Hello,

We build linear axes for packaging and handling machines. The motor no longer fits in line with the drive pinion, so we need a right-angle planetary gearbox between the two. Volume is about 400 a year, in lots of fifty. We hope to pay around €1,600 each.

Our controller needs an exact ratio of 5:1. Motors run at 3,000 rpm, average up to 3 kW and reverse all day. The output must carry 200 Nm, and 400 Nm in an emergency stop. The pinion adds 2,500 N sideways at mid-key, or a coupling adds 2,500 N of thrust, never both for long. Play at the output may be 10 arcmin at most. Bearings should last 20,000 hours at 200 Nm.

The machine wall has a 110 H7 bore and four M8 threads on a 130 mm circle, at the corners of a 115 mm square pad. The bolts go in from the gearbox side. Our hubs take a 32 mm shaft with a 10 x 8 x 40 key, ending 65 mm from the wall, with an M12 end thread. Motors have a 130 mm square flange, a 110 mm pilot, four M8 bolts on 145 mm and a 24 mm shaft 58 mm long, with or without key.

Without the motor, please stay within 300 mm along the output axis, 150 mm across and 215 mm along the motor axis, and under 16 kg, so one fitter can lift it. It mounts in any position, sees coolant splash (IP65), and gets no oil changes and no fan.

We know you are a machining shop that cuts its own gears, but cannot cut helical internal teeth or finish tooth flanks after hardening.

Regards,
Purchasing, axis systems

**Design reasoning**

**What the gears and bearings must carry**

I size for 230 Nm, 460 Nm in a stop and 3,000 N at the shaft, about 15 to 20% above the request. At 96% efficiency the input sees 230 / 5 / 0.96 = 48 Nm, and 96 Nm in a stop. The drive reverses, so every shaft must be held both ways. At 3 kW the loss is about 120 W, which the bare housings must shed.

**Where the corner goes, and what surrounds it**

| Choice | Taken | Rejected, and why |
|---|---|---|
| Order of stages | Mitre bevels first, 79 mm across | Planets first: five times the torque at the bevels needs 79 x ∛5 = 135 mm. With 10 mm walls that is 155 mm across; the limit is 150. |
| Output bearings | One each side of the planets | Both in front: the carrier overhangs, and uneven planet loads tilt it. |
| Sun shaft bearings | One each side of its bevel | Both beside the planets: a second 17 mm bearing makes 289 mm of length and leaves the bevel overhung. |
| Motor shaft grip | Slit collet and clamp ring | Key: 0.03 mm of play at 12 mm radius is 1.7 arcmin at the output, on top of 8. |
| Angle housing | Aluminium | Steel: about a million mm³ weighs 8 kg instead of 3, so the gearbox nears 20 kg. |

**Five to one in a 115 mm square**

A sun of 18 teeth in a fixed ring of 72 gives 1 + 72/18 = 5 exactly. (18 + 72)/3 is whole, so three 27-tooth planets stand evenly. Module 1.25 puts the ring's roots at 94.6 mm, leaving 10 mm of steel to the flats. The teeth are therefore cut directly in the ring housing, and torque goes straight into the wall bolts.

The teeth are straight because the shop cannot cut helical ones inside. Planets orbit at 28.8 mm instead of the standard 28.125. Shifting the sun and ring profiles by 0.585 modules suits this and eases the sun's flanks. Each sun mesh carries 46 / (3 x 0.01152) = 1,330 N and each pin 230 / (3 x 0.0288) = 2,660 N. Eighteen 3 mm needles run directly between pin and planet.

**Bevels that push and pull**

The equal bevels have 20 teeth, module 3.75 and a 35° spiral. At 31.75 mm mean radius, 48 Nm makes 1,510 N. With a transverse pressure angle of 20°, the end force is 1,510 x (tan 20° sin 45° ± tan 35° cos 45°): about 1,140 N away from the apex or 360 N towards it. Hence preloaded bearing pairs on both shafts.

The sun shaft runs in 32006 X and 30203 taper bearings. The input shaft runs in two 7207 B ball bearings, back to back. They sit in a cartridge that slides into the angle housing, so a shim under its flange sets the mesh. A small shim at the tail cone places the other bevel.

**Keeping 10 arcmin without ground flanks**

Two spur meshes with 0.05 mm each give 0.05 / 28.8 at the carrier, or 6 arcmin. Needle play of 0.008 adds 1, and 0.06 at the bevels, divided by five, adds 1.1. The total is about 8. Planets must be graded by tooth thickness and needles by diameter. Gears are nitrided, which needs no quench and so suits flanks that stay as cut.

**The output end**

Taper bearings 32010 X and 32008 X have their cone backs 37 mm apart. Taking those as the load points, 3,000 N at mid-key puts 3,000 x 96 / 37 = 7,800 N on the front one. At the keyway's inner end 27 mm of shaft remains, so 460 Nm gives 119 MPa in torsion. The rear cup slides in the bearing seat, and a shim behind it sets the preload.

**Gripping the motor**

An M8 screw at 38 Nm pulls about 24 kN. Its lever about the ring's hinge is 54.75 mm against 31.75 mm at the collet, so it squeezes with 41 kN. With friction of 0.15 that holds 0.15 x 41,000 x 0.024 = 148 Nm, half as much again as the stop torque. A plugged hole in the adapter, 23 mm off the axis, admits the key.

**How each piece is made at 400 a year**

At €1,600 each, lots of fifty do not pay for casting patterns, and the bores need cutting anyway, so the housings come from solid.

| Piece | Material | Process and what it asks |
|---|---|---|
| Angle housing | 6061-T6 | Mill, anodise; both bores open to a face |
| Motor adapter | 6061-T6 | Mill, turn the fits, anodise |
| Ring housing | 42CrMo4 | Turn, mill, shape the teeth, nitride, grind, paint; an 11 mm chip room ahead of the teeth |
| Output carrier | 42CrMo4 | Turn, mill, harden the seal land, grind; windows open to the rim |
| Input shaft | 42CrMo4 | Turn, bore, slit, harden the seal land, grind |
| Clamp ring | 42CrMo4 | Turn, mill, blacken, balance |
| Sun shaft, planets | 31CrMoV9 | Turn, hob, tumble, nitride, grind or hone fits |
| Bevels | 31CrMoV9 | Turn, mill teeth on five axes, nitride, grind bore and back |
| Planet pins | 100Cr6 | Turn, harden, grind |
| Seat, cartridge, spacer | C45 | Turn, drill, grind; blacken the cartridge |
| Thrust washers, flange shims | Spring steel | Laser-cut from hardened strip |

**Bought parts and sealing**

Bearings, needles, seals, O-rings, keys, shim rings, circlip, spring pin, plug and screws are standard. The input lip runs at 6.6 m/s (42 mm, 3,000 rpm) and is FKM; the output lip runs at 1.6 m/s and is NBR. The 2 mm O-rings sit 1.5 mm deep, a 25% squeeze. Grease fills about a third of each gear room.

**Order of assembly**

1. Slide planets, needles and washers into the carrier; press in the pins, then both cones.
2. Press the front cup into the ring housing and put the carrier in; fit the seal and key.
3. Press the tail cup into the angle housing and the sun cup into the bearing seat. Build the sun shaft and put it in; close it with seat shim and seat.
4. Build the input cartridge, turn it into mesh, and check contact and play. Take it out to grease the bevel room, then turn it in again and screw it down.
5. Fit the clamp ring, its pin and its screw.
6. Add the large shim and rear cup, grease the planets, and join the housings.
7. Fit adapter and plug; test drag, play, noise and leakage.

**Check against the request**

| Target | Verdict |
|---|---|
| 5:1 exactly | Met |
| 300 x 150 x 215 mm | Met: 272 x 134 x 192 |
| Under 16 kg | Met: 14.4 kg |
| Wall, hub and motor fits | Met: pilot 110 g6, 9 mm holes on 130 mm; 32 mm shaft to 65 mm, key 10 x 8 x 40, M12; recess 110 mm, M8 on 145 mm, bore 24 mm. A keyed motor shaft goes in with its key taken out, and its tip clears the bore's floor by 7.5 mm |
| 200 Nm, 400 Nm in a stop | To be tested. The output key sees 2 x 400,000 / (32 x 30 x 3) = 278 MPa in a stop, which the hub must bear too; its steel is still to be asked of the buyer. The bevel keys would see 2 x 83,000 / (20 x 10 x 2.5) = 332 MPa, less what their press fits carry. That share, and the tooth roots in a stop, must be worked out before release. Sun flanks are estimated at 1,010 MPa at 230 Nm, against 1,060 allowed. |
| 10 arcmin | Met by calculation at 8, only with graded planets and needles |
| 20,000 h, with 2,500 N sideways or in thrust | To be tested. The input bearings are the shortest-lived: an estimated 17,000 h one way at 230 Nm, so x 1.15³ = 26,000 h at 200 Nm. |
| Any position, no oil changes | To be tested; grease, lip seals and sealed input bearings serve it |
| IP65 | To be tested; the clamp's room is tight only once the motor is sealed to the adapter, with a gasket or sealant still to be specified |
| 3 kW without a fan | To be tested for temperature, once the rise from 120 W and its effect on grease life and bevel play are calculated |
| €1,600 | Not costed; machining hours and bought parts must first be summed for a lot of fifty. Solid housings, straight teeth, unground flanks and standard bearings serve it. |

Weak spots:
- With 3,000 N sideways and 3,000 N of thrust together, output bearing life falls to an estimated 6,300 h at 600 rpm. This stays open until the buyer says what share of the time both act.
- The housing screws sit in deep tunnels, which cost machining time.
- The carrier needs many set-ups.
- A 5 arcmin version would need ground teeth and closer seats.

design.py (build123d, millimetres) builds the pieces and their assembly, and ends with product, the parts list, where each made piece names the folder of its shop programs. Its other words: bodies: what moves as one, the first standing still; joins: how the copies of a body hold; joints: a tree, each at 0 in the pose drawn; flexible: thin and springy; couples: gears, screws, belts and cables; order: each copy with the way it comes from, and how far; show: about six seconds of the product at work; stands: false if it is held, hung or bolted down; mounted: what a wall, door or bench holds; planet: wheels on a carrier; part_of: the larger machine; yearly: how many are made in a year; spec: the ratings, loads, sizes and flows of such a product; lead: screwed in along its way; fills: oil, gas, sand, potting or vacuum in a vessel, not drawn.

FILE: design.py
"""Right-angle planetary gearbox, frame 115, 5:1: a spiral mitre pair ahead of one planetary stage."""
from math import acos, asin, atan, cos, log, pi, radians, sin, tan

from build123d import *


# Interference of keys, pins, bevels, cones and cups in steel, of the cup in aluminium, and of the ball bearings
PRESS, SHRINK, K5 = 0.02, 0.04, 0.01
SLIP, SLIDE = 0.02, 0.01  # play of spigots, and of bearing rings that slide

# Chamfers, the radius at loaded shoulders, and threads as size: (pitch, tap drill, clearance hole, head diameter)
EDGE, ROOT = 0.5, 1
THREADS = {4: (0.7, 3.3, 4.5, 7), 6: (1, 5, 6.6, 10), 8: (1.25, 6.8, 9, 13), 12: (1.75, 10.2, 13.5, 18), 14: (1.5, 12.5, 15.5, 21)}
TAP_LEAD = 3  # pitches of drilled hole under a thread
# Lead-ins, wide and long: for the lips and rims of the seals, and for the planet pins
OUTPUT_LIP_LEAD, INPUT_LIP_LEAD, OUTPUT_RIM_LEAD, INPUT_RIM_LEAD, PIN_LEAD = (1.4, 2.5), (1.75, 4), (0.4, 1.5), (1, 9), (0.2, 1)
MOUTH, MOUTH_ANGLE = 0.8, radians(30)  # lead-in of the angle housing's bores

# Taper roller bearings, ISO 355: bore, outside, width, width of the cone and of the cup
FRONT_BEARING, REAR_BEARING = (50, 80, 20, 20, 15.5), (40, 68, 19, 19, 14.5)  # 32010 X and 32008 X
SUN_BEARING, TAIL_BEARING = (30, 55, 17, 17, 13), (17, 40, 13.25, 12, 11)  # 32006 X and 30203
# Other bought parts: bore, outside, width; the ball bearing also its inner ring's outside, the circlip its groove's width
INPUT_BEARING = (35, 72, 17, 46.8)  # 7207 B back to back: the load lines span 62, and the lower one meets the mesh
OUTPUT_SEAL = (50, 85, 8)
INPUT_SEAL = (42, 72, 8)  # DIN 3760 form AS
SHIM = 0.5  # every shim is a pack that is made up at assembly, drawn as one
LARGE_SHIM, SMALL_SHIM, INPUT_CLIP_SHIM = (55, 67.9, SHIM), (17, 24, SHIM), (56, 71.9, SHIM)  # DIN 988
END_WASHER, INPUT_CLIP = (8.4, 23, 4), (62.2, 75, 2.5, 2.65)  # DIN 6340 and DIN 472
ORING_D, ADAPTER_ORING_D, CORD, GROOVE_W, GROOVE_DEPTH = 102, 107, 2, 2.7, 1.5  # O-rings in face grooves

# Output face, planetary square 115. Places along the output axis count from the flange face.
SIDE, FLANGE_T, FLANGE_D = 115, 10, 154
AXIS_Z = SIDE / 2
PILOT_D, PILOT_H, BOLT_CIRCLE, BOLT_HOLE = 110 - SLIP, 12, 130, 9  # pilot g6
SHAFT_D, SHAFT_END, SHAFT_CHAMFER, LAND_END = 32, 65, (1, 1), 14
LAND_D, LAND_START = OUTPUT_SEAL[0] - 0.05, 3  # the front bearing passes over the seal land without scoring it
END_THREAD, END_DEPTH, END_SINK = 12, 28, 15  # M12 under a plain 60 degree centre, depth
OUTPUT_KEY, OUTPUT_KEY_AT = (10, 8, 40, 5), 41  # DIN 6885 A: width, height, length, depth in the shaft
BODY_D, RELIEF_AT, RELIEF_R = 131, 38.5, 8.5
JOINT, APEX = -61, -140  # where the housings meet, and where the two axes do

# Planetary stage
# The teeth are straight, as the shop cuts no helical inner teeth
MODULE, SUN_TEETH, PLANET_TEETH, PLANETS = 1.25, 18, 27, 3
RING_TEETH = SUN_TEETH + 2 * PLANET_TEETH
RATIO = 1 + RING_TEETH / SUN_TEETH
ORBIT = 28.8  # wider than standard: the profiles of sun and ring are shifted outward to suit, which eases the sun's flanks
# Planets are graded by tooth thickness and needles by diameter; with the bevels, the output has 8 arcmin of play
PRESSURE_ANGLE, BACKLASH, NEEDLE_PLAY = radians(20), 0.05, 0.008
PLANET_W, PIN_D, PIN_HEAD_D, PIN_DEPTH, KNOCK_OUT, NEEDLE_D, END_PLAY = 22, 14.3, 14.8, 5, 5, 3, 0.2
PLANET_BORE = PIN_D + PRESS + 2 * NEEDLE_D + NEEDLE_PLAY
THRUST_WASHER = (14.5, 26, 1)

# Carrier, and the bores round it; the large shim behind the sliding rear cup sets the preload
CARRIER_D, SHOULDER_D, REAR_SHOULDER_D, SUN_ROOM = 80, 58, 47, 28
FRONT_BEARING_AT, REAR_BEARING_AT = -18, -55  # the shoulders that the cones bear on
FRONT_CUP_AT, REAR_CUP_AT = FRONT_BEARING_AT + FRONT_BEARING[2], REAR_BEARING_AT - REAR_BEARING[2]
CAGE_FRONT, CAGE_BACK, HUB_END = FRONT_BEARING_AT - 0.5, REAR_BEARING_AT + 1, REAR_CUP_AT + 0.5
GEARS_AT, WINDOW_W, WINDOW_R, WINDOW_FLOOR = -37, 42, 5.5, 6
WINDOW_H = PLANET_W + 2 * THRUST_WASHER[2] + END_PLAY
PIN_AT, PIN_END = REAR_BEARING_AT + END_PLAY, GEARS_AT + WINDOW_H / 2 + PIN_DEPTH  # shut in between the rear cone and the hole's floor
PIN_L, PIN_HEAD_L = PIN_END - PIN_AT, 5.5
TEETH_BACK, TEETH_FRONT = GEARS_AT - PLANET_W / 2 - 1, GEARS_AT + PLANET_W / 2 + 1
RING_BORE, CHIP_ROOM_D, CHIP_ROOM_END, WEB_D, RECESS_D = 89, 96.5, -14, 73, 98

# Spiral mitre gears, crowned along their teeth. Places along either of their axes count from the apex
BEVEL_MODULE, BEVEL_TEETH, CONE, SPIRAL, BEVEL_BACKLASH, CROWN = 3.75, 20, radians(45), radians(35), 0.06, 0.01
BEVEL_R = BEVEL_MODULE * BEVEL_TEETH / 2
BEVEL_D, BEVEL_FRONT, BEVEL_BACK, BEVEL_HEEL, BEVEL_BORE, DRIVING_HUB, DRIVEN_HUB = 79, 26, 45, 4, 20, 45, 40
BEVEL_KEY, BEVEL_KEY_AT, HUB_KEYWAY = (6, 6, 16, 3.5), 35.5, 2.8  # DIN 6885 A
END_SCREW = (8, 20)
NOSE, NOSE_ROOT = BEVEL_FRONT + 0.5, BEVEL_BACK + 0.5  # both short of the stack, so that the end screw clamps it

# Sun shaft, with a bearing on each side of its bevel, and the bearing seat
# The small shim behind the sliding tail cone places the bevel; the seat shim preloads both bearings by 0.03 when cold
SEAT_END, SEAT_LIP_D, SEAT_RELIEF_D, SEAT_RELIEF, SEAT_CIRCLE, SEAT_SCREW = -92, 48, 60, 2, 90, (4, 16)
SEAT_FACE, SUN_BEARING_AT = REAR_BEARING_AT, APEX + BEVEL_BACK
SUN_CUP_AT = SUN_BEARING_AT + SUN_BEARING[2]
SUN_NECK_D, SUN_WAIST_D, TAIL_SINK, SPACER = 19, 19.4, 10, (19.5, 26, 36)
SPACER_AT = APEX + BEVEL_FRONT - SPACER[2]
TAIL_BEARING_AT = SPACER_AT - SHIM
TAIL_CUP_AT, TAIL_END = TAIL_BEARING_AT - TAIL_BEARING[2], TAIL_BEARING_AT - TAIL_BEARING[3]

# Angle housing, from the apex
COLUMN_D, COLUMN_TOP, FRONT = 134, 96.5, JOINT - APEX
SLOPE_ANGLE, SLOPE_CHAMFER = radians(48), radians(43)
BACK = 40  # from the apex to the middle of the sloping back
ROOM_D, ROOM_END, NOSE_ROOM, TAIL_ROOM_D, PULLER_ROOM_D, PULLER_ROOM = 82, 24, 25, 44, 34, 8.5
TAIL_DEPTH = JOINT - TAIL_CUP_AT - TAIL_BEARING[4]  # from the joint face to the tail cup's seat
WELL_D, WELL_DEPTH = 104.5, 8  # takes the cartridge's flange
TIE_R, TIE_ANGLE, TIE_SCREW, TIE_GRIP, TIE_SINK_D = 57.5, radians(32), (6, 50), 38, 11
TIES = [(a * TIE_R * cos(TIE_ANGLE), b * TIE_R * sin(TIE_ANGLE)) for a in (-1, 1) for b in (-1, 1)]  # y, z
M4_DEPTH, M6_DEPTH, M8_DEPTH = 12, 16, 19

# Motor adapter, servo 130 input with a 24 shaft: recess G7, bore F7
ADAPTER_SIDE, ADAPTER_T, ADAPTER_CORNER = 134, 38, 15
MOTOR_PLAY = 0.03
MOTOR_PILOT, MOTOR_CIRCLE, MOTOR_THREAD, MOTOR_BORE = 110 + MOTOR_PLAY, 145, 8, 24 + MOTOR_PLAY
ADAPTER_FLOOR, ADAPTER_CIRCLE, ADAPTER_SCREW = 18, 94, (6, 40)
ACCESS_OFF, ACCESS_Z, PLUG, PLUG_SUNK, PLUG_DEPTH = 23, 9.5, (14, 8), 1, 15

# Input cartridge: it slides into the housing and centres the adapter; the shim under its flange places the bevel
CARTRIDGE_D, CARTRIDGE_T, CARTRIDGE_LIP_D, CARTRIDGE_LIP, SPIGOT_H = 104, 7, 65, 2.5, 3
CARTRIDGE_SCREW, CARTRIDGE_SINK_D, CARTRIDGE_SINK, CARTRIDGE_ORING_AT = (4, 12), 8, 4.5, 84.5
CARTRIDGE_AT = COLUMN_TOP - WELL_DEPTH + SHIM
CARTRIDGE_END, CARTRIDGE_FACE, CARTRIDGE_TOP = BEVEL_BACK - CARTRIDGE_LIP, CARTRIDGE_AT + CARTRIDGE_T, COLUMN_TOP + SPIGOT_H

# Input shaft and clamp ring
UPPER_BEARING_AT = BEVEL_BACK + INPUT_BEARING[2]
COLLAR_AT = UPPER_BEARING_AT + INPUT_BEARING[2]
INPUT_CLIP_TOP = COLLAR_AT + SHIM + INPUT_CLIP[2]  # the shim leaves no end play under the circlip; the seal seats on top
COLLAR_TOP, SLIT_END, BORE_END = 93.5, 96.5, 69
COLLET_D, COLLET_L, COLLET_STEP_D, SLIT, SLIT_HOLE = 28, 16, 29.5, 2, 4
CLAMP_D, CLAMP_H, CLAMP_HINGE, CLAMP_SLIT, CLAMP_SEAT, CLAMP_SINK_D, CLAMP_SCREW = 66, 20, 2.5, 4, 14, 14, (8, 30)
CLAMP_RELIEF_D, CLAMP_PIN, CLAMP_PIN_AT, CLAMP_PIN_HOLE = 30, (2.4, 4, 20), 12.5, 4.5
BALANCE_HOLE, BALANCE_AT = 6, [(21, -11), (21, 11)]  # they make up for the counterbore and the open slit
CLAMP_AT = COLUMN_TOP + ACCESS_Z
COLLET_TOP = CLAMP_AT + CLAMP_H / 2


def outside(start, *steps):
    """The contour of a stepped outside, downward from z = start; each step is (diameter, the z where it ends, its lead-in if any)."""
    return stepped(start, steps, 1)


def inside(start, *steps):
    """The same for a stepped bore."""
    return stepped(start, steps, -1)


def stepped(start, steps, side):
    """Points as (diameter, z), with a chamfer on the ends and on each standing corner that has room for one."""
    points = []
    for k, (d, end, *lead) in enumerate(steps):
        room = lambda n: EDGE * (n in (-1, len(steps)) or side * (d - steps[n][0]) > 3 and start - end > 2)
        (wide, long), foot = lead[0] if lead else [room(k - 1)] * 2, room(k + 1)
        points += [(d - 2 * side * wide, start)] * bool(wide) + [(d, start - long), (d, end + foot)] + [(d - 2 * side * foot, end)] * bool(foot)
        start = end
    return points


def inv(angle):
    return tan(angle) - angle


# The profile shift of sun and ring, in modules
WORKING_ANGLE = acos(MODULE * (SUN_TEETH + PLANET_TEETH) / 2 * cos(PRESSURE_ANGLE) / ORBIT)
SHIFT = (SUN_TEETH + PLANET_TEETH) * (inv(WORKING_ANGLE) - inv(PRESSURE_ANGLE)) / (2 * tan(PRESSURE_ANGLE))


def tip_d(teeth, shift=0):
    return MODULE * (teeth + 2 + 2 * shift)


def bevel_outside(hub):
    """Hub, back cone, tip land and face cone of a mitre blank."""
    tip, heel = BEVEL_MODULE * cos(CONE), BEVEL_HEEL
    face = 2 * (BEVEL_R + tip) / (BEVEL_R - tip)
    return [(hub, BEVEL_BACK), (hub, BEVEL_R + heel), (2 * (BEVEL_R - heel), BEVEL_R + heel),
            (BEVEL_D, 2 * BEVEL_R - BEVEL_D / 2), (BEVEL_D, BEVEL_D / face), (face * BEVEL_FRONT, BEVEL_FRONT)]


# Turned contours
RING_OUT = outside(PILOT_H, (PILOT_D, 0), (FLANGE_D, -FLANGE_T), (BODY_D, JOINT))
RING_IN = inside(PILOT_H, (OUTPUT_SEAL[1], PILOT_H - OUTPUT_SEAL[2], OUTPUT_RIM_LEAD), (WEB_D, FRONT_CUP_AT),
                 (FRONT_BEARING[1] - PRESS, CHIP_ROOM_END), (CHIP_ROOM_D, TEETH_FRONT), (RING_BORE, TEETH_BACK), (RECESS_D, JOINT))
CARRIER_OUT = outside(SHAFT_END, (SHAFT_D, LAND_END, SHAFT_CHAMFER), (LAND_D, LAND_START, OUTPUT_LIP_LEAD),
                      (FRONT_BEARING[0] + PRESS, FRONT_BEARING_AT), (SHOULDER_D, CAGE_FRONT), (CARRIER_D, CAGE_BACK),
                      (REAR_SHOULDER_D, REAR_BEARING_AT), (REAR_BEARING[0] + PRESS, HUB_END))
SEAT_OUT = outside(SEAT_FACE, (RECESS_D - SLIP, JOINT + SHIM), (ROOM_D - SLIP, SEAT_END))
SEAT_IN = inside(SEAT_FACE, (REAR_BEARING[1] + SLIDE, REAR_CUP_AT - SHIM), (SEAT_RELIEF_D, REAR_CUP_AT - SEAT_RELIEF),
                 (SEAT_LIP_D, SUN_CUP_AT), (SUN_BEARING[1] - PRESS, SEAT_END))
SUN_OUT = outside(TEETH_FRONT, (tip_d(SUN_TEETH, SHIFT), TEETH_BACK), (SUN_NECK_D, SUN_CUP_AT + EDGE), (SUN_BEARING[0] + PRESS, SUN_BEARING_AT),
                  (BEVEL_BORE + PRESS, APEX + NOSE), (SUN_WAIST_D, SPACER_AT + 1), (TAIL_BEARING[0] - SLIDE, TAIL_END + 0.5))
INPUT_OUT = outside(COLLET_TOP, (COLLET_D - SLIP, COLLET_TOP - COLLET_L), (COLLET_STEP_D, COLLAR_TOP),
                    (INPUT_SEAL[0], COLLAR_AT, INPUT_LIP_LEAD), (INPUT_BEARING[0] + K5, NOSE_ROOT), (BEVEL_BORE + PRESS, NOSE))
CARTRIDGE_OUT = outside(CARTRIDGE_TOP, (ROOM_D - SLIP, CARTRIDGE_FACE), (CARTRIDGE_D, CARTRIDGE_AT), (ROOM_D - SLIP, CARTRIDGE_END))
CARTRIDGE_IN = inside(CARTRIDGE_TOP, (INPUT_BEARING[1] + SLIDE, BEVEL_BACK, INPUT_RIM_LEAD), (CARTRIDGE_LIP_D, CARTRIDGE_END))
PLANET_OUT, PLANET_IN = outside(PLANET_W / 2, (tip_d(PLANET_TEETH), -PLANET_W / 2)), inside(PLANET_W / 2, (PLANET_BORE, -PLANET_W / 2))
CLAMP_OUT = outside(CLAMP_H / 2, (CLAMP_D, -CLAMP_H / 2))
CLAMP_IN = inside(CLAMP_H / 2, (COLLET_D, CLAMP_H / 2 - COLLET_L), (CLAMP_RELIEF_D, -CLAMP_H / 2))
PIN_OUT = outside(PIN_L, (PIN_D + PRESS, PIN_HEAD_L, PIN_LEAD), (PIN_HEAD_D + PRESS, 0, PIN_LEAD))  # the raceway clears the rear cheek
BEVEL_IN = inside(BEVEL_BACK, (BEVEL_BORE, BEVEL_FRONT))
UP, DOWN = (Align.CENTER, Align.CENTER, Align.MIN), (Align.CENTER, Align.CENTER, Align.MAX)


def polar(r, angle):
    return r * cos(angle), r * sin(angle)


def circle_of(d, count=4, start=0):
    return [polar(d / 2, radians(start + 360 * k / count)) for k in range(count)]


# Flange shims: bore, outside, and screw holes as (diameter, places)
SEAT_HOLES = THREADS[SEAT_SCREW[0]][2], circle_of(SEAT_CIRCLE)
CARTRIDGE_HOLES = THREADS[CARTRIDGE_SCREW[0]][2], circle_of(ADAPTER_CIRCLE, start=45)
ADAPTER_HOLES = THREADS[ADAPTER_SCREW[0]][2], circle_of(ADAPTER_CIRCLE)
SEAT_SHIM = ROOM_D + 2 * EDGE, RECESS_D - 2 * EDGE, [SEAT_HOLES]
CARTRIDGE_SHIM = ROOM_D + 2 * EDGE, CARTRIDGE_D, [CARTRIDGE_HOLES, ADAPTER_HOLES]


# Features
def turned(out, bore=None):
    bore = bore or [(0, out[0][1]), (0, out[-1][1])]
    with BuildSketch(Plane.XZ) as half:
        Polygon(*[(d / 2, z) for d, z in bore + out[::-1]], align=None)
    revolve(half.sketch, Axis.Z)


def round_shoulder(z):
    fillet(edges().filter_by(GeomType.CIRCLE).filter_by_position(Axis.Z, z - 0.1, z + 0.1).sort_by(SortBy.RADIUS)[0], ROOT)


def tapped(size, depth):
    pitch, drill = THREADS[size][:2]
    for d, deep in ((size, depth), (drill, depth + TAP_LEAD * pitch)):
        bored(d, deep)


def bored(d, depth):
    Cylinder(d / 2, depth, align=DOWN, mode=Mode.SUBTRACT)


def led_in(d, depth):
    bored(d, depth)
    Cone(d / 2, d / 2 + MOUTH, MOUTH / tan(MOUTH_ANGLE), align=DOWN, mode=Mode.SUBTRACT)


def groove(bore, d, depth):
    """A ring-shaped cut, downward from each active location."""
    add(Pos(0, 0, -depth) * make_washer(bore, d, depth), mode=Mode.SUBTRACT)


def key_seat(key, shaft_d, at):
    return Plane((shaft_d / 2 - key[3], 0, at), x_dir=(0, 0, 1), z_dir=(1, 0, 0))


def keyway(key, shaft_d, at):
    add(key_seat(key, shaft_d, at) * make_key((key[0] - PRESS, *key[1:])), mode=Mode.SUBTRACT)


def body_section():
    """Both housings: a round with four flats, relieved at the corners for the mounting bolts."""
    with BuildSketch() as body:
        Circle(BODY_D / 2)
        Rectangle(SIDE, SIDE, mode=Mode.INTERSECT)
        with GridLocations(2 * RELIEF_AT + SIDE, 2 * RELIEF_AT + SIDE, 2, 2):
            RectangleRounded(SIDE, SIDE, RELIEF_R, mode=Mode.SUBTRACT)
    return body.sketch


def flank(teeth, r, thicker, shift):
    """Half the angle that an involute tooth spans at radius r."""
    pitch_r, thickness = MODULE * teeth / 2, MODULE * (pi / 2 + 2 * shift * tan(PRESSURE_ANGLE)) + thicker
    return thickness / (2 * pitch_r) + inv(PRESSURE_ANGLE) - inv(acos(min(1, pitch_r * cos(PRESSURE_ANGLE) / r)))


def tooth_gaps(teeth, start, width, shift=0):
    """Cuts the gaps of a spur gear, with round roots; a tooth stands on +x."""
    base_r, middle = MODULE * teeth / 2 * cos(PRESSURE_ANGLE), MODULE * (teeth / 2 + shift)
    low, high = max(base_r, middle - 0.9 * MODULE), middle + 1.2 * MODULE
    side = [polar(r, pi / teeth - flank(teeth, r, -BACKLASH / 2, shift)) for r in (low + (high - low) * (k / 5) ** 1.5 for k in range(6))]
    foot = polar(middle - MODULE, pi / teeth - flank(teeth, low, -BACKLASH / 2, shift))
    with BuildSketch() as gap:
        with BuildLine():
            Spline(*side)
            Line(foot, side[0])
            mirror(about=Plane.XZ)
            ThreePointArc(foot, (middle - 1.25 * MODULE, 0), (foot[0], -foot[1]))
            Line(side[-1], (side[-1][0], -side[-1][1]))
        make_face()
    with BuildSketch(Plane.XY.offset(start)) as gaps:
        with PolarLocations(0, teeth, 180 / teeth):
            add(gap.sketch)
    extrude(gaps.sketch, width, dir=(0, 0, 1), mode=Mode.SUBTRACT)


def ring_flanks(points=3):
    """Points on each flank of the ring, in order round the bore; a gap lies on +x."""
    low, high = RING_BORE / 2 - 0.1, MODULE * (RING_TEETH / 2 + SHIFT + 1.25)
    radii = [low + (high - low) * k / (points - 1) for k in range(points)]
    return [[polar(r, 2 * pi * k / RING_TEETH - way * flank(RING_TEETH, r, BACKLASH / 2, SHIFT)) for r in radii[::way]]
            for k in range(RING_TEETH) for way in (1, -1)]


def bevel_gap(z, hand):
    """The section at z of a gap between spherical involutes that follow a logarithmic spiral."""
    base, cone_length = asin(sin(CONE) * cos(PRESSURE_ANGLE)), BEVEL_R / sin(CONE)
    root, top = CONE - atan(1.25 * BEVEL_MODULE / cone_length), CONE + atan(1.3 * BEVEL_MODULE / cone_length)

    def involute(cone):
        roll = acos(min(1, cos(cone) / cos(base)))
        return roll / sin(base) - atan(tan(roll) / sin(base))

    def point(cone, side):
        along = 2 * (z * cos(CONE) / cos(cone) - BEVEL_FRONT) / (BEVEL_R - BEVEL_FRONT) - 1  # -1 at the toe, 1 at the heel
        half = pi / (2 * BEVEL_TEETH) + (BEVEL_BACKLASH / 4 + CROWN * along ** 2) / BEVEL_R + involute(cone) - involute(CONE)
        twist = hand * tan(SPIRAL) / sin(CONE) * log(z / cos(cone) / cone_length)
        return *polar(z * tan(cone), twist + side * half), z

    left, right = ([point(base + (top - base) * (k / 5) ** 1.5, side) for k in range(6)] for side in (1, -1))
    with BuildLine() as gap:
        Spline(*right)
        Line(right[-1], left[-1])
        Spline(*left[::-1])
        ThreePointArc(left[0], point(root, 0), right[0])
    return Face(gap.wire())


# Made pieces
def make_ring_housing():
    with BuildPart() as housing:
        turned(RING_OUT, RING_IN)
        Box(SIDE, SIDE, 2 * FLANGE_D, mode=Mode.INTERSECT)
        with BuildSketch(Plane.XY.offset(JOINT)):
            with GridLocations(2 * RELIEF_AT + SIDE, 2 * RELIEF_AT + SIDE, 2, 2):
                RectangleRounded(SIDE, SIDE, RELIEF_R)
        extrude(amount=-FLANGE_T - JOINT, mode=Mode.SUBTRACT)
        with BuildSketch(Plane.XY.offset(TEETH_BACK)):
            with BuildLine():
                flanks = ring_flanks()
                for this, following in zip(flanks, flanks[1:] + flanks[:1]):
                    ThreePointArc(*this)
                    Line(this[-1], following[0])
            make_face()
        extrude(amount=TEETH_FRONT - TEETH_BACK, dir=(0, 0, 1), mode=Mode.SUBTRACT)
        with Locations(*circle_of(BOLT_CIRCLE, start=45)):
            bored(BOLT_HOLE, FLANGE_T)
        with Locations(*[Location((z, y, JOINT), (180, 0, 0)) for y, z in TIES]):
            tapped(TIE_SCREW[0], M6_DEPTH)
    return housing.part


# The sloping back and its two chamfers, which meet the side faces on a line through the apex
SLOPE = Vector(-sin(SLOPE_ANGLE), 0, -cos(SLOPE_ANGLE))
SLOPES = [Plane(SLOPE * BACK, z_dir=SLOPE), *[Plane((0, s * SIDE / 2, 0), z_dir=SLOPE + Vector(0, s * tan(SLOPE_CHAMFER), 0)) for s in (-1, 1)]]


def make_angle_housing():
    with BuildPart() as housing:
        with BuildSketch(Plane.XY.offset(COLUMN_TOP)):
            Circle(COLUMN_D / 2)
            Rectangle(SIDE, SIDE, mode=Mode.INTERSECT)
        extrude(amount=-COLUMN_TOP - SIDE / 4)
        with BuildSketch(Plane.YZ.offset(FRONT)):
            add(body_section())
        extrude(amount=-FRONT - SIDE / 4)
        for slope in SLOPES:
            split(bisect_by=slope, keep=Keep.BOTTOM)
        with Locations((0, 0, COLUMN_TOP)):
            bored(WELL_D, WELL_DEPTH)
            bored(ADAPTER_ORING_D + GROOVE_W, GROOVE_DEPTH)
        with BuildSketch(Plane.XY.offset(ROOM_END)):  # clears the end screw, and lets grease reach the tail bearing
            SlotCenterPoint((ROOM_END / 2, 0), (0, 0), NOSE_ROOM)
        extrude(amount=-NOSE_ROOM / 2, mode=Mode.SUBTRACT)
        with Locations((0, 0, COLUMN_TOP - WELL_DEPTH)):
            led_in(ROOM_D, COLUMN_TOP - WELL_DEPTH - ROOM_END)
            with Locations(*ADAPTER_HOLES[1]):
                tapped(ADAPTER_SCREW[0], M6_DEPTH)
            with Locations(*CARTRIDGE_HOLES[1]):
                tapped(CARTRIDGE_SCREW[0], M4_DEPTH)
        with Locations(Plane.YZ.offset(FRONT - TAIL_DEPTH)):
            led_in(TAIL_BEARING[1] - SHRINK, TAIL_BEARING[4])
            bored(PULLER_ROOM_D, TAIL_BEARING[4] + PULLER_ROOM)
        with Locations(Plane.YZ.offset(FRONT)):
            led_in(ROOM_D, FRONT - ROOM_END)
            bored(TAIL_ROOM_D, TAIL_DEPTH)
            groove(ORING_D - GROOVE_W, ORING_D + GROOVE_W, GROOVE_DEPTH)
            with Locations(*SEAT_HOLES[1]):
                tapped(SEAT_SCREW[0], M4_DEPTH)
            with Locations(*TIES):
                bored(THREADS[TIE_SCREW[0]][2], TIE_GRIP)
                with Locations((0, 0, -TIE_GRIP)):
                    bored(TIE_SINK_D, SIDE)
    return housing.part


def make_motor_adapter():
    with BuildPart() as adapter:
        with BuildSketch() as plate:
            Rectangle(ADAPTER_SIDE, ADAPTER_SIDE)
            chamfer(plate.vertices(), ADAPTER_CORNER)
        extrude(amount=ADAPTER_T)
        with Locations((0, 0, ADAPTER_T)):
            CounterBoreHole(ROOM_D / 2, MOTOR_PILOT / 2, ADAPTER_T - ADAPTER_FLOOR)
            with Locations(*circle_of(MOTOR_CIRCLE, start=45)):
                tapped(MOTOR_THREAD, M8_DEPTH)
            with Locations(*ADAPTER_HOLES[1]):
                Hole(ADAPTER_HOLES[0] / 2)
        chamfer(edges().filter_by(GeomType.CIRCLE).group_by(Axis.Z)[0].sort_by(SortBy.RADIUS)[-1], EDGE)
        with Locations(Plane.XZ.offset(ADAPTER_SIDE / 2)), Locations((-ACCESS_OFF, ACCESS_Z)):
            bored(PLUG[0], PLUG_DEPTH)
            bored(THREADS[PLUG[0]][1], ADAPTER_SIDE / 2)
    return adapter.part


def make_output_carrier():
    with BuildPart() as carrier:
        turned(CARRIER_OUT)
        round_shoulder(LAND_END)
        with Locations(Location((0, 0, HUB_END), (180, 0, 0))):
            bored(SUN_ROOM, TEETH_FRONT + 1 - HUB_END)
        with BuildSketch(*[Plane((x, y, GEARS_AT), x_dir=(0, 0, 1), z_dir=(x, y, 0)) for x, y in circle_of(2 * WINDOW_FLOOR, PLANETS)]):
            RectangleRounded(WINDOW_H, WINDOW_W, WINDOW_R)
        extrude(amount=CARRIER_D / 2, mode=Mode.SUBTRACT)
        with Locations((0, 0, PIN_END)), PolarLocations(ORBIT, PLANETS):
            bored(PIN_D, PIN_END - GEARS_AT)
            Cylinder(KNOCK_OUT / 2, FRONT_BEARING_AT - PIN_END, align=UP, mode=Mode.SUBTRACT)  # vents the hole and takes a drift
        with Locations((0, 0, GEARS_AT)), PolarLocations(ORBIT, PLANETS):
            bored(PIN_HEAD_D, GEARS_AT - REAR_BEARING_AT)
        keyway(OUTPUT_KEY, SHAFT_D, OUTPUT_KEY_AT)
        with Locations((0, 0, SHAFT_END)):
            tapped(END_THREAD, END_DEPTH)
            CounterSinkHole(END_THREAD / 2, END_SINK / 2, END_DEPTH, 60)
    return carrier.part


def make_planet():
    with BuildPart() as planet:
        turned(PLANET_OUT, PLANET_IN)
        tooth_gaps(PLANET_TEETH, -PLANET_W / 2, PLANET_W)
    return planet.part


def make_planet_pin():
    with BuildPart() as pin:
        turned(PIN_OUT)
    return pin.part


def make_thrust_washer():
    return make_washer(*THRUST_WASHER)


def make_sun_shaft():
    with BuildPart() as shaft:
        turned(SUN_OUT)
        tooth_gaps(SUN_TEETH, TEETH_BACK, TEETH_FRONT - TEETH_BACK, SHIFT)
        keyway(BEVEL_KEY, BEVEL_BORE, APEX + BEVEL_KEY_AT)
        with Locations(Location((0, 0, SUN_OUT[-1][1]), (180, 0, 0))):
            tapped(END_SCREW[0], M8_DEPTH)
            CounterSinkHole(END_SCREW[0] / 2, TAIL_SINK / 2, M8_DEPTH, 60)
    return shaft.part


def make_bearing_seat():
    with BuildPart() as seat:
        turned(SEAT_OUT, SEAT_IN)
        with Locations(*SEAT_HOLES[1]), Locations((0, 0, SEAT_FACE)):
            Hole(SEAT_HOLES[0] / 2)
    return seat.part


def make_input_cartridge():
    with BuildPart() as cartridge:
        turned(CARTRIDGE_OUT, CARTRIDGE_IN)
        with Locations((0, 0, INPUT_CLIP_TOP)):
            groove(CARTRIDGE_LIP_D, INPUT_CLIP[1], INPUT_CLIP[3])
        with Locations((0, 0, CARTRIDGE_ORING_AT + GROOVE_W / 2)):
            groove(ROOM_D - 2 * GROOVE_DEPTH, CARTRIDGE_D, GROOVE_W)
        with Locations((0, 0, CARTRIDGE_FACE)):
            with Locations(*CARTRIDGE_HOLES[1]):
                CounterBoreHole(CARTRIDGE_HOLES[0] / 2, CARTRIDGE_SINK_D / 2, CARTRIDGE_SINK)
            with Locations(*ADAPTER_HOLES[1]):
                Hole(ADAPTER_HOLES[0] / 2)
    return cartridge.part


def make_flange_shim(bore, d, holes):
    with BuildPart() as shim:
        add(make_washer(bore, d, SHIM))
        for hole, places in holes:
            with Locations(*places):
                Hole(hole / 2)
    return shim.part


def make_seat_shim():
    return make_flange_shim(*SEAT_SHIM)


def make_cartridge_shim():
    return make_flange_shim(*CARTRIDGE_SHIM)


def make_bevel(hub, hand, first_gap):
    with BuildPart() as gap:
        loft([bevel_gap(BEVEL_FRONT - 1 + 2.5 * k, hand) for k in range(8)])
    with BuildPart() as bevel:
        turned(bevel_outside(hub), BEVEL_IN)
        round_shoulder(BEVEL_R + BEVEL_HEEL)
        with PolarLocations(0, BEVEL_TEETH, first_gap):
            add(gap.part, mode=Mode.SUBTRACT)
        Box(BEVEL_BORE / 2 + HUB_KEYWAY, BEVEL_KEY[0], BEVEL_BACK, align=(Align.MIN, Align.CENTER, Align.MIN), mode=Mode.SUBTRACT)
    return bevel.part


def make_driving_bevel():
    return make_bevel(DRIVING_HUB, 1, 0)


def make_driven_bevel():
    return make_bevel(DRIVEN_HUB, -1, 180 / BEVEL_TEETH)


def make_input_shaft():
    with BuildPart() as shaft:
        turned(INPUT_OUT)
        with Locations((0, 0, COLLET_TOP)):
            CounterSinkHole(MOTOR_BORE / 2, MOTOR_BORE / 2 + EDGE, COLLET_TOP - BORE_END, 90)
        with Locations((0, 0, SLIT_END)):
            Box(SLIT, CLAMP_D, COLLET_TOP - SLIT_END, align=UP, mode=Mode.SUBTRACT)
            Cylinder(SLIT_HOLE / 2, CLAMP_D, rotation=(90, 0, 0), mode=Mode.SUBTRACT)
        with Locations(Location((COLLET_D / 2, 0, CLAMP_AT), (0, 90, 0))):
            bored(CLAMP_PIN_HOLE, COLLET_D / 2)
        keyway(BEVEL_KEY, BEVEL_BORE, BEVEL_KEY_AT)
        with Locations(Location((0, 0, NOSE), (180, 0, 0))):
            tapped(END_SCREW[0], M8_DEPTH)
    return shaft.part


def make_inner_spacer():
    bore, d, width = SPACER
    with BuildPart() as spacer:
        turned(outside(width, (d, 0)), inside(width, (bore, 0)))
    return spacer.part


# One screw draws the open side shut; a pin keeps the slack ring on the collet, with their slits in line
CLAMP_SCREW_SEAT = Location((-ACCESS_OFF, -CLAMP_SEAT, 0), (90, 0, 0))
CLAMP_PIN_SEAT = Location((0, CLAMP_PIN_AT, 0), (-90, 0, 0))


def make_clamp_ring():
    with BuildPart() as ring:
        turned(CLAMP_OUT, CLAMP_IN)
        with BuildSketch():
            with Locations((-CLAMP_HINGE - CLAMP_SLIT, 0)):
                SlotOverall(CLAMP_D + 2 * CLAMP_SLIT, CLAMP_SLIT)
        extrude(amount=CLAMP_H, both=True, mode=Mode.SUBTRACT)
        with Locations(CLAMP_SCREW_SEAT):
            Cylinder(CLAMP_SINK_D / 2, CLAMP_D / 2, align=UP, mode=Mode.SUBTRACT)
            bored(THREADS[CLAMP_SCREW[0]][2], CLAMP_SEAT)
            bored(CLAMP_SCREW[0], CLAMP_D)
        with Locations(CLAMP_PIN_SEAT):
            Cylinder(CLAMP_PIN[1] / 2, CLAMP_D / 2, align=UP, mode=Mode.SUBTRACT)
        with Locations(*BALANCE_AT):
            Hole(BALANCE_HOLE / 2)
    return ring.part


# Bought pieces
def make_washer(bore, d, thickness):
    with BuildPart() as washer:
        Cylinder(d / 2, thickness, align=UP)
        Hole(bore / 2)
    return washer.part


def make_bearing(bore, d, width, land):
    """The inner ring, and the outer ring in one with its balls and cage"""
    with BuildPart() as inner:
        turned([(land, width), (land, 0)], inside(width, (bore, 0)))
    with BuildPart() as outer:
        rim = d - (land - bore)
        turned(outside(width, (d, 0)), [(rim, width), (rim, width - 0.3), (land + 0.1, width - 0.3), (land + 0.1, 0.3), (rim, 0.3), (rim, 0)])
    return inner.part, outer.part


def make_taper_bearing(bore, d, width, cone_w, cup_w):
    """The cone with its back at z = 0, in one with its rollers and cage, and the cup"""
    mouth, rib, neck = width - cup_w, (bore + d) / 2, (3 * bore + d) / 4
    race = lambda z, play=0: (d - 3.5 - 2 * (z - mouth) * tan(radians(15)) - play, z)
    with BuildPart() as cone:
        turned([(neck, cone_w), (neck, cone_w - 1), race(cone_w - 1, 0.1), race(mouth, 0.1), (rib, mouth), (rib, 0)], inside(cone_w, (bore, 0)))
    with BuildPart() as cup:
        turned(outside(width, (d, mouth)), [race(width), race(mouth)])
    return cone.part, cup.part


def make_seal(bore, d, width):
    """Its open side, at z = 0, faces the grease; the lip is drawn a little into the shaft."""
    with BuildPart() as seal:
        turned([(d, width), (d, 0), (d - 4, 0), (d - 4, width - 2.5), (bore + 6, width - 2.5), (bore + 5, 1)],
               [(bore + 6, width), (bore + 0.4, width - 1), (bore + 2, width - 3), (bore - 0.3, 2), (bore + 1.5, 1)])
    return seal.part


def make_circlip(bore, d, thickness, _):
    with BuildPart() as clip:
        with BuildSketch():
            Circle(d / 2)
            Circle(bore / 2, mode=Mode.SUBTRACT)
            Rectangle(d, d / 4, align=(Align.MIN, Align.CENTER), mode=Mode.SUBTRACT)
            with Locations(*[polar(bore / 2 + 2, radians(a)) for a in (-22, 22)]):
                Circle(1, mode=Mode.SUBTRACT)
        extrude(amount=thickness)
    return clip.part


def make_oring(d):
    with BuildPart() as ring:
        Torus(d / 2, CORD / 2)
    return ring.part


def make_key(key):
    with BuildPart() as bar:
        with BuildSketch():
            SlotOverall(key[2], key[0])
        extrude(amount=key[1])
    return bar.part


def make_screw(size, length, socket, head=None):
    """A socket screw; head is its contour, a cap head if left out."""
    d = THREADS[size][3]
    head = [(0.9 * d, size), (d, 0.9 * size), (d, 0)] if head is None else head
    with BuildPart() as screw:
        turned(head + [(size, 0), (size, 0.6 - length), (size - 1.2, -length)])
        with BuildSketch(screw.faces().sort_by(Axis.Z)[-1]):
            RegularPolygon(socket / 2, 6, major_radius=False)
        extrude(amount=-0.6 * socket, mode=Mode.SUBTRACT)
    return screw.part


def on_output(x):
    return Location((x, 0, AXIS_Z), (0, 90, 0))


def on_input(height):
    return Location((APEX, 0, AXIS_Z + height))

ORBITS = [Rot(0, 0, 360 * k / PLANETS) * Pos(ORBIT, 0) for k in range(PLANETS)]

if __name__ == "__main__":
    front, rear, sun_bearing, tail = (make_taper_bearing(*b) for b in (FRONT_BEARING, REAR_BEARING, SUN_BEARING, TAIL_BEARING))
    input_bearing, end_washer = make_bearing(*INPUT_BEARING), make_washer(*END_WASHER)
    planet, pin, thrust_washer = make_planet(), make_planet_pin(), make_thrust_washer()
    needles = make_washer(PIN_D + PRESS, PLANET_BORE - NEEDLE_PLAY, PLANET_W - END_PLAY)
    end_screw = make_screw(*END_SCREW, 5, [(7, 4.4), (11, 3), (14, 0.8), (14, 0)])
    tie_screw, seat_screw = make_screw(*TIE_SCREW, 5), make_screw(*SEAT_SCREW, 3)
    adapter_screw, cartridge_screw = make_screw(*ADAPTER_SCREW, 5), make_screw(*CARTRIDGE_SCREW, 3)
    input_axis = on_input(0) * Rot(0, 0, 90)  # the collet's slit lies in line with the clamp ring's
    over = Rot(180, 0, 0)
    noses = [input_axis * Pos(0, 0, BEVEL_FRONT - END_WASHER[2]), on_output(TAIL_END - END_WASHER[2])]
    input_places = [on_input(UPPER_BEARING_AT), on_input(BEVEL_BACK)]
    washer_places = [on_output(GEARS_AT + x) * orbit for orbit in ORBITS for x in (WINDOW_H / 2 - THRUST_WASHER[2], -WINDOW_H / 2)]
    assembly = Compound(children=[
        on_input(0) * make_angle_housing(),  # Angle housing-1
        on_output(0) * make_ring_housing(),  # Ring housing-1
        on_input(COLUMN_TOP) * make_motor_adapter(),  # Motor adapter-1
        on_output(0) * make_output_carrier(),  # Output carrier-1
        *[on_output(GEARS_AT) * orbit * planet for orbit in ORBITS],  # Planet
        *[on_output(PIN_AT) * orbit * pin for orbit in ORBITS],  # Planet pin
        *[on_output(GEARS_AT - (PLANET_W - END_PLAY) / 2) * orbit * needles for orbit in ORBITS],  # Needle set
        *[place * thrust_washer for place in washer_places],  # Thrust washer
        on_output(FRONT_BEARING_AT) * front[0],  # Front bearing inner-1
        on_output(FRONT_BEARING_AT) * front[1],  # Front bearing outer-1
        on_output(REAR_BEARING_AT) * over * rear[0],  # Rear bearing inner-1
        on_output(REAR_BEARING_AT) * over * rear[1],  # Rear bearing outer-1
        on_output(REAR_CUP_AT - SHIM) * make_washer(*LARGE_SHIM),  # Large shim-1
        on_output(PILOT_H - OUTPUT_SEAL[2]) * make_seal(*OUTPUT_SEAL),  # Output seal-1
        on_output(0) * key_seat(OUTPUT_KEY, SHAFT_D, OUTPUT_KEY_AT).location * make_key(OUTPUT_KEY),  # Output key-1
        on_output(0) * make_bearing_seat(),  # Bearing seat-1
        on_output(JOINT) * make_seat_shim(),  # Seat shim-1
        *[on_output(SEAT_FACE) * Pos(*at) * seat_screw for at in SEAT_HOLES[1]],  # Seat screw
        on_output(0) * make_sun_shaft(),  # Sun shaft-1
        on_output(SUN_BEARING_AT) * sun_bearing[0],  # Sun bearing inner-1
        on_output(SUN_BEARING_AT) * sun_bearing[1],  # Sun bearing outer-1
        on_output(TAIL_BEARING_AT) * over * tail[0],  # Tail bearing inner-1
        on_output(TAIL_BEARING_AT) * over * tail[1],  # Tail bearing outer-1
        on_output(TAIL_BEARING_AT) * make_washer(*SMALL_SHIM),  # Small shim-1
        on_output(SPACER_AT) * make_inner_spacer(),  # Inner spacer-1
        on_output(APEX) * make_driven_bevel(),  # Driven bevel-1
        input_axis * make_driving_bevel(),  # Driving bevel-1
        *[axis * key_seat(BEVEL_KEY, BEVEL_BORE, BEVEL_KEY_AT).location * make_key(BEVEL_KEY) for axis in (input_axis, on_output(APEX))],  # Bevel key
        *[nose * end_washer for nose in noses],  # End washer
        *[nose * over * end_screw for nose in noses],  # End screw
        input_axis * make_input_shaft(),  # Input shaft-1
        on_input(0) * make_input_cartridge(),  # Input cartridge-1
        on_input(CARTRIDGE_AT - SHIM) * make_cartridge_shim(),  # Cartridge shim-1
        *[on_input(CARTRIDGE_FACE - CARTRIDGE_SINK) * Pos(*at) * cartridge_screw for at in CARTRIDGE_HOLES[1]],  # Cartridge screw
        *[place * input_bearing[0] for place in input_places],  # Input bearing inner
        *[place * input_bearing[1] for place in input_places],  # Input bearing outer
        on_input(COLLAR_AT) * make_washer(*INPUT_CLIP_SHIM),  # Input bearing shim-1
        on_input(INPUT_CLIP_TOP - INPUT_CLIP[2]) * make_circlip(*INPUT_CLIP),  # Input circlip-1
        on_input(INPUT_CLIP_TOP) * make_seal(*INPUT_SEAL),  # Input seal-1
        on_input(CLAMP_AT) * make_clamp_ring(),  # Clamp ring-1
        on_input(CLAMP_AT) * CLAMP_SCREW_SEAT * make_screw(*CLAMP_SCREW, 6),  # Clamp screw-1
        on_input(CLAMP_AT) * CLAMP_PIN_SEAT * make_washer(*CLAMP_PIN),  # Clamp pin-1
        *[on_input(COLUMN_TOP + ADAPTER_FLOOR) * Pos(*at) * adapter_screw for at in ADAPTER_HOLES[1]],  # Adapter screw
        on_input(CLAMP_AT) * Location((-ACCESS_OFF, PLUG_SUNK - ADAPTER_SIDE / 2, 0), (90, 0, 0)) * make_screw(*PLUG, 7, []),  # Access plug-1
        on_output(JOINT - GROOVE_DEPTH / 2) * make_oring(ORING_D),  # O-ring-1
        on_input(COLUMN_TOP - GROOVE_DEPTH / 2) * make_oring(ADAPTER_ORING_D),  # Adapter O-ring-1
        on_input(CARTRIDGE_ORING_AT) * make_oring(ROOM_D - GROOVE_DEPTH),  # Cartridge O-ring-1
        *[Pos(0, y, z) * on_output(JOINT - TIE_GRIP) * over * tie_screw for y, z in TIES],  # Housing screw
    ])

# The rolling bearings of the shafts last 20,000 h at 3,000 rpm in, reversing, with the torque and either shaft load
RATED_NM, RADIAL_N, AXIAL_N, EFFICIENCY = 230, 3000, 3000, 0.96
FORE, AFT, ABOVE, BELOW = [1, 0, 0], [-1, 0, 0], [0, 0, 1], [0, 0, -1]
EACH = range(1, PLANETS + 1)
CENTRES = {k: (on_output(GEARS_AT) * orbit).position for k, orbit in zip(EACH, ORBITS)}
ALLOY, GEAR_STEEL, ALUMINIUM = "alloy steel 42CrMo4", "nitriding steel 31CrMoV9", "aluminium 6061-T6"


def copies(name, count):
    return [f"{name}-{k + 1}" for k in range(count)]


def put(names, way, travel):
    return {"put": [names] if isinstance(names, str) else names, "from": way, "travel": travel}


product = {
    "name": "Right-angle planetary gearbox, frame 115, 5:1",
    "yearly": 400,
    "pieces": {
        **{name: {"folder": name.lower().replace(" ", "_"), "material": material, "finish": finish} for name, material, finish in [
            ("Angle housing", ALUMINIUM, "black anodised"),
            ("Output carrier", ALLOY, "steel"), ("Input shaft", ALLOY, "steel"), ("Sun shaft", GEAR_STEEL, "steel"),
            ("Planet", GEAR_STEEL, "steel"), ("Driving bevel", GEAR_STEEL, "steel"), ("Driven bevel", GEAR_STEEL, "steel"),
            ("Planet pin", "bearing steel 100Cr6", "steel"), ("Thrust washer", "spring steel", "steel"),
            ("Bearing seat", "steel C45", "steel"), ("Inner spacer", "steel C45", "steel"),
            ("Seat shim", "spring steel", "steel"), ("Cartridge shim", "spring steel", "steel"),
            ("Input cartridge", "steel C45", "blackened steel"), ("Clamp ring", ALLOY, "blackened steel")]},
        # Only the body is painted: flange face, pilot and joint face are masked
        "Ring housing": {"folder": "ring_housing", "material": ALLOY, "finish": "#d2c0a8 paint", "inside": "steel"},
        "Motor adapter": {"folder": "motor_adapter", "material": ALUMINIUM, "finish": "black anodised", "inside": "aluminium"},
        **{f"{name} bearing {ring}": {"bought": kind + ", %g x %g x %g" % size[:3], "material": "bearing steel 100Cr6", "finish": "steel"}
           for ring in ("inner", "outer") for name, kind, size in [
               ("Front", "taper roller bearing 32010 X", FRONT_BEARING), ("Rear", "taper roller bearing 32008 X", REAR_BEARING),
               ("Sun", "taper roller bearing 32006 X", SUN_BEARING), ("Tail", "taper roller bearing 30203", TAIL_BEARING),
               ("Input", "angular contact ball bearing 7207 B 2RS, greased for life, paired back to back with light preload", INPUT_BEARING)]},
        "Needle set": {"bought": "needle roller set 14.3 x 20.3 x 21.8, full complement of 18 needles DIN 5402", "material": "bearing steel 100Cr6", "finish": "steel"},
        "Output seal": {"bought": "shaft seal DIN 3760 AS 50 x 85 x 8", "material": "rubber NBR", "finish": "black rubber"},
        "Input seal": {"bought": "shaft seal DIN 3760 AS 42 x 72 x 8", "material": "rubber FKM", "finish": "black rubber"},
        "Input circlip": {"bought": "circlip DIN 472 72 x 2.5", "material": "spring steel", "finish": "blackened steel", "flexible": True},
        **{f"{name} shim": {"bought": "shim ring DIN 988 %g x %.0f x %g" % size, "material": "spring steel", "finish": "steel"}
           for name, size in [("Large", LARGE_SHIM), ("Small", SMALL_SHIM), ("Input bearing", INPUT_CLIP_SHIM)]},
        "End washer": {"bought": "washer DIN 6340 8.4 x 23 x 4", "material": "steel C45", "finish": "blackened steel"},
        **{f"{name} key": {"bought": "parallel key DIN 6885 A %g x %g x %g" % size[:3], "material": "steel C45", "finish": "steel"}
           for name, size in [("Output", OUTPUT_KEY), ("Bevel", BEVEL_KEY)]},
        **{name: {"bought": f"ORING {bore}x{CORD}", "material": "rubber NBR"}
           for name, bore in [("O-ring", ORING_D - CORD), ("Adapter O-ring", ADAPTER_ORING_D - CORD), ("Cartridge O-ring", ROOM_D - 2 * CORD)]},
        "Clamp pin": {"bought": "spring pin ISO 8752 %g x %g" % CLAMP_PIN[1:], "material": "spring steel", "finish": "blackened steel"},
        # The plug wedges and seals on its 1:16 taper, drawn straight
        "Access plug": {"bought": "taper screw plug DIN 906 M14 x 1.5 with thread sealant", "material": "steel C45", "finish": "blackened steel",
                        "threads": [{"male": True, "d": PLUG[0], "pitch": THREADS[PLUG[0]][0], "from": [0, 0, 0], "to": [0, 0, -PLUG[1]]}]},
        "End screw": {"bought": "ISO7380 M%dx%d with locking patch" % END_SCREW},  # 10 Nm
        "Clamp screw": {"bought": "ISO4762 M%dx%d grade 12.9" % CLAMP_SCREW, "finish": "blackened steel"},  # 38 Nm, with threadlocker
        **{f"{name} screw": {"bought": "ISO4762 M%dx%d with locking patch" % size, "finish": "blackened steel"}  # M6 8 Nm, M4 2.5 Nm
           for name, size in [("Housing", TIE_SCREW), ("Seat", SEAT_SCREW), ("Cartridge", CARTRIDGE_SCREW), ("Adapter", ADAPTER_SCREW)]},
    },
    "bodies": {
        "frame": ["Ring housing-1", "Angle housing-1"],
        "input": ["Input shaft-1", "Driving bevel-1", "Bevel key-1", "End washer-1", "End screw-1",
                  "Clamp ring-1", "Clamp screw-1", "Clamp pin-1", *copies("Input bearing inner", 2)],
        "sun": ["Sun shaft-1", "Driven bevel-1", "Bevel key-2", "End washer-2", "End screw-2", "Small shim-1", "Inner spacer-1",
                "Sun bearing inner-1", "Tail bearing inner-1"],
        "output": ["Output carrier-1", "Output key-1", "Front bearing inner-1", "Rear bearing inner-1",
                   *copies("Planet pin", PLANETS), *copies("Needle set", PLANETS), *copies("Thrust washer", 2 * PLANETS)],
        **{f"planet {k}": [f"Planet-{k}"] for k in EACH},
    },
    "joins": [
        *[[a, b, "press"] for b, pressed in {
            "Output carrier-1": [*copies("Planet pin", PLANETS), "Front bearing inner-1", "Rear bearing inner-1", "Output key-1"],
            "Ring housing-1": ["Front bearing outer-1", "Output seal-1"],
            "Bearing seat-1": ["Sun bearing outer-1"],
            "Sun shaft-1": ["Sun bearing inner-1", "Bevel key-2", "Driven bevel-1"],
            "Input shaft-1": [*copies("Input bearing inner", 2), "Bevel key-1", "Driving bevel-1"],
            "Input cartridge-1": ["Input seal-1"],  # the input bearings slide in, between lip and circlip
            "Clamp ring-1": ["Clamp pin-1"],
            "Angle housing-1": ["Tail bearing outer-1"]}.items() for a in pressed],
        ["Clamp ring-1", "Input shaft-1", "clamp"],  # fully tightened only with the motor's shaft in the collet
        ["Input circlip-1", "Input cartridge-1", "snap"],  # closed with pliers, it springs out into its groove
    ],
    "joints": [
        {"name": "input", "type": "hinge", "on": "frame", "moves": "input", "at": [APEX, 0, AXIS_Z + UPPER_BEARING_AT], "axis": ABOVE},
        {"name": "sun", "type": "hinge", "on": "frame", "moves": "sun", "at": [SUN_BEARING_AT, 0, AXIS_Z], "axis": FORE},
        {"name": "output", "type": "hinge", "on": "frame", "moves": "output", "at": [GEARS_AT, 0, AXIS_Z], "axis": FORE},
        *[{"name": f"planet {k}", "type": "hinge", "on": "output", "moves": f"planet {k}", "at": CENTRES[k], "axis": FORE} for k in EACH],
    ],
    "couples": [
        {"follows": "sun", "drive": "input", "ratio": -1, "between": ["Driven bevel-1", "Driving bevel-1"]},
        # The carrier is driven by the pins of all three planets, which roll in the fixed ring
        {"follows": "output", "drive": "sun", "ratio": 1 / RATIO, "planet": True, "between": ["Planet-1", "Sun shaft-1"]},
        *[{"follows": f"planet {k}", "drive": "sun", "ratio": -(1 - 1 / RATIO) * SUN_TEETH / PLANET_TEETH, "planet": True,
           "between": [f"Planet-{k}", "Sun shaft-1"]} for k in EACH],
    ],
    "order": [
        *[{"group": f"planet {k}", "steps": [  # grease holds needles and washers; a loose mandrel lines them up ahead of the pin
            {"put": [f"Planet-{k}"]}, put(f"Needle set-{k}", AFT, 25),
            put(f"Thrust washer-{2 * k - 1}", FORE, 10), put(f"Thrust washer-{2 * k}", AFT, 10)]} for k in EACH],
        {"group": "carrier", "steps": [
            {"put": ["Output carrier-1"]},
            *[put(f"@planet {k}", (CENTRES[k] - on_output(GEARS_AT).position).normalized(), 40) for k in EACH],
            put(copies("Planet pin", PLANETS), AFT, 60), put("Rear bearing inner-1", AFT, 25), put("Front bearing inner-1", FORE, 90)]},
        {"group": "output stage", "steps": [  # the seal goes on over a fitting sleeve
            {"put": ["Ring housing-1"]}, put("Front bearing outer-1", AFT, 70), put("@carrier", AFT, 130),
            put("Output seal-1", FORE, 65), put("Output key-1", BELOW, 15)]},
        {"group": "sun unit", "steps": [
            {"put": ["Sun shaft-1"]}, put("Bevel key-2", BELOW, 15), put("Driven bevel-1", AFT, 70), put("Sun bearing inner-1", FORE, 75),
            put("Inner spacer-1", AFT, 55), put("Small shim-1", AFT, 20), put("Tail bearing inner-1", AFT, 20),
            put("End washer-2", AFT, 10), put("End screw-2", AFT, 25)]},
        {"group": "seat", "steps": [{"put": ["Bearing seat-1"]}, put("Sun bearing outer-1", AFT, 20)]},
        {"group": "input spindle", "steps": [
            {"put": ["Input shaft-1"]}, *[put([f"Input bearing inner-{k}", f"Input bearing outer-{k}"], BELOW, 60) for k in (1, 2)],
            put("Bevel key-1", [0, 1, 0], 35)]},
        {"group": "input unit", "steps": [
            {"put": ["Input cartridge-1"]}, put("Cartridge O-ring-1", BELOW, 50), put("@input spindle", ABOVE, 80),
            put("Input bearing shim-1", ABOVE, 40), put("Input circlip-1", ABOVE, 40), put("Driving bevel-1", BELOW, 25),
            put("End washer-1", BELOW, 10), put("End screw-1", BELOW, 25), put("Input seal-1", ABOVE, 40)]},
        {"put": ["Angle housing-1"]}, put("Tail bearing outer-1", FORE, 110), put("@sun unit", FORE, 115),
        put("Seat shim-1", FORE, 45), put("@seat", FORE, 75), put(copies("Seat screw", 4), FORE, 25),
        put("Cartridge shim-1", ABOVE, 15),
        {**put("@input unit", ABOVE, 85), "lead": 400, "at": [APEX, 0, AXIS_Z]},  # it turns along the spiral into mesh
        put(copies("Cartridge screw", 4), ABOVE, 25),
        put("Clamp ring-1", ABOVE, 25), put("Clamp pin-1", [0, 1, 0], 25), put("Clamp screw-1", [0, -1, 0], 45),
        put("Large shim-1", FORE, 55), put("Rear bearing outer-1", FORE, 55),
        put("O-ring-1", FORE, 45), put("@output stage", FORE, 55), put(copies("Housing screw", 4), AFT, 150),
        put("Adapter O-ring-1", ABOVE, 25), put("Motor adapter-1", ABOVE, 25), put(copies("Adapter screw", 4), ABOVE, 65),
        put("Access plug-1", [0, -1, 0], 15),
    ],
    "show": [{"move": {"input": 360 * RATIO}, "seconds": 6, "steady": True}],
    # A third of the bevel room, a third of the planet room, and a pack under the input seal's lip; the cones go in greased
    "fills": [{"in": name, "of": "grease", "litres": litres}
              for name, litres in [("Angle housing-1", 0.05), ("Ring housing-1", 0.05), ("Input cartridge-1", 0.01)]],
    "stands": False,
    "mounted": ["Ring housing-1"],
    "part_of": "servo axis of a machine",
    "spec": {
        "size": [SHAFT_END - APEX + ADAPTER_SIDE / 2, ADAPTER_SIDE, AXIS_Z + COLUMN_TOP + ADAPTER_T], "grams": 14400,
        "ip": 65,  # the gear room always; the clamp's room once a motor is sealed onto the adapter
        "mates": [["Ring housing-1", "planetary square 115"], ["Output carrier-1", f"keyed shaft {SHAFT_D}"], ["Motor adapter-1", "servo 130 input"]],
        "work": [{"drive": "input", "by": "motor", "out": "output", "travel": 360 / RATIO, "newtons": 1000 * RATED_NM,
                  "rated": round(1000 * RATED_NM / RATIO / EFFICIENCY)}],
        "loads": [{"joint": "output", "newton_metres": RATED_NM},
                  {"on": "Output carrier-1", "newtons": RADIAL_N, "way": BELOW, "at": [OUTPUT_KEY_AT, 0, AXIS_Z + SHAFT_D / 2]},
                  {"on": "Output carrier-1", "newtons": AXIAL_N, "way": AFT, "at": [SHAFT_END, 0, AXIS_Z]}],
    },
}
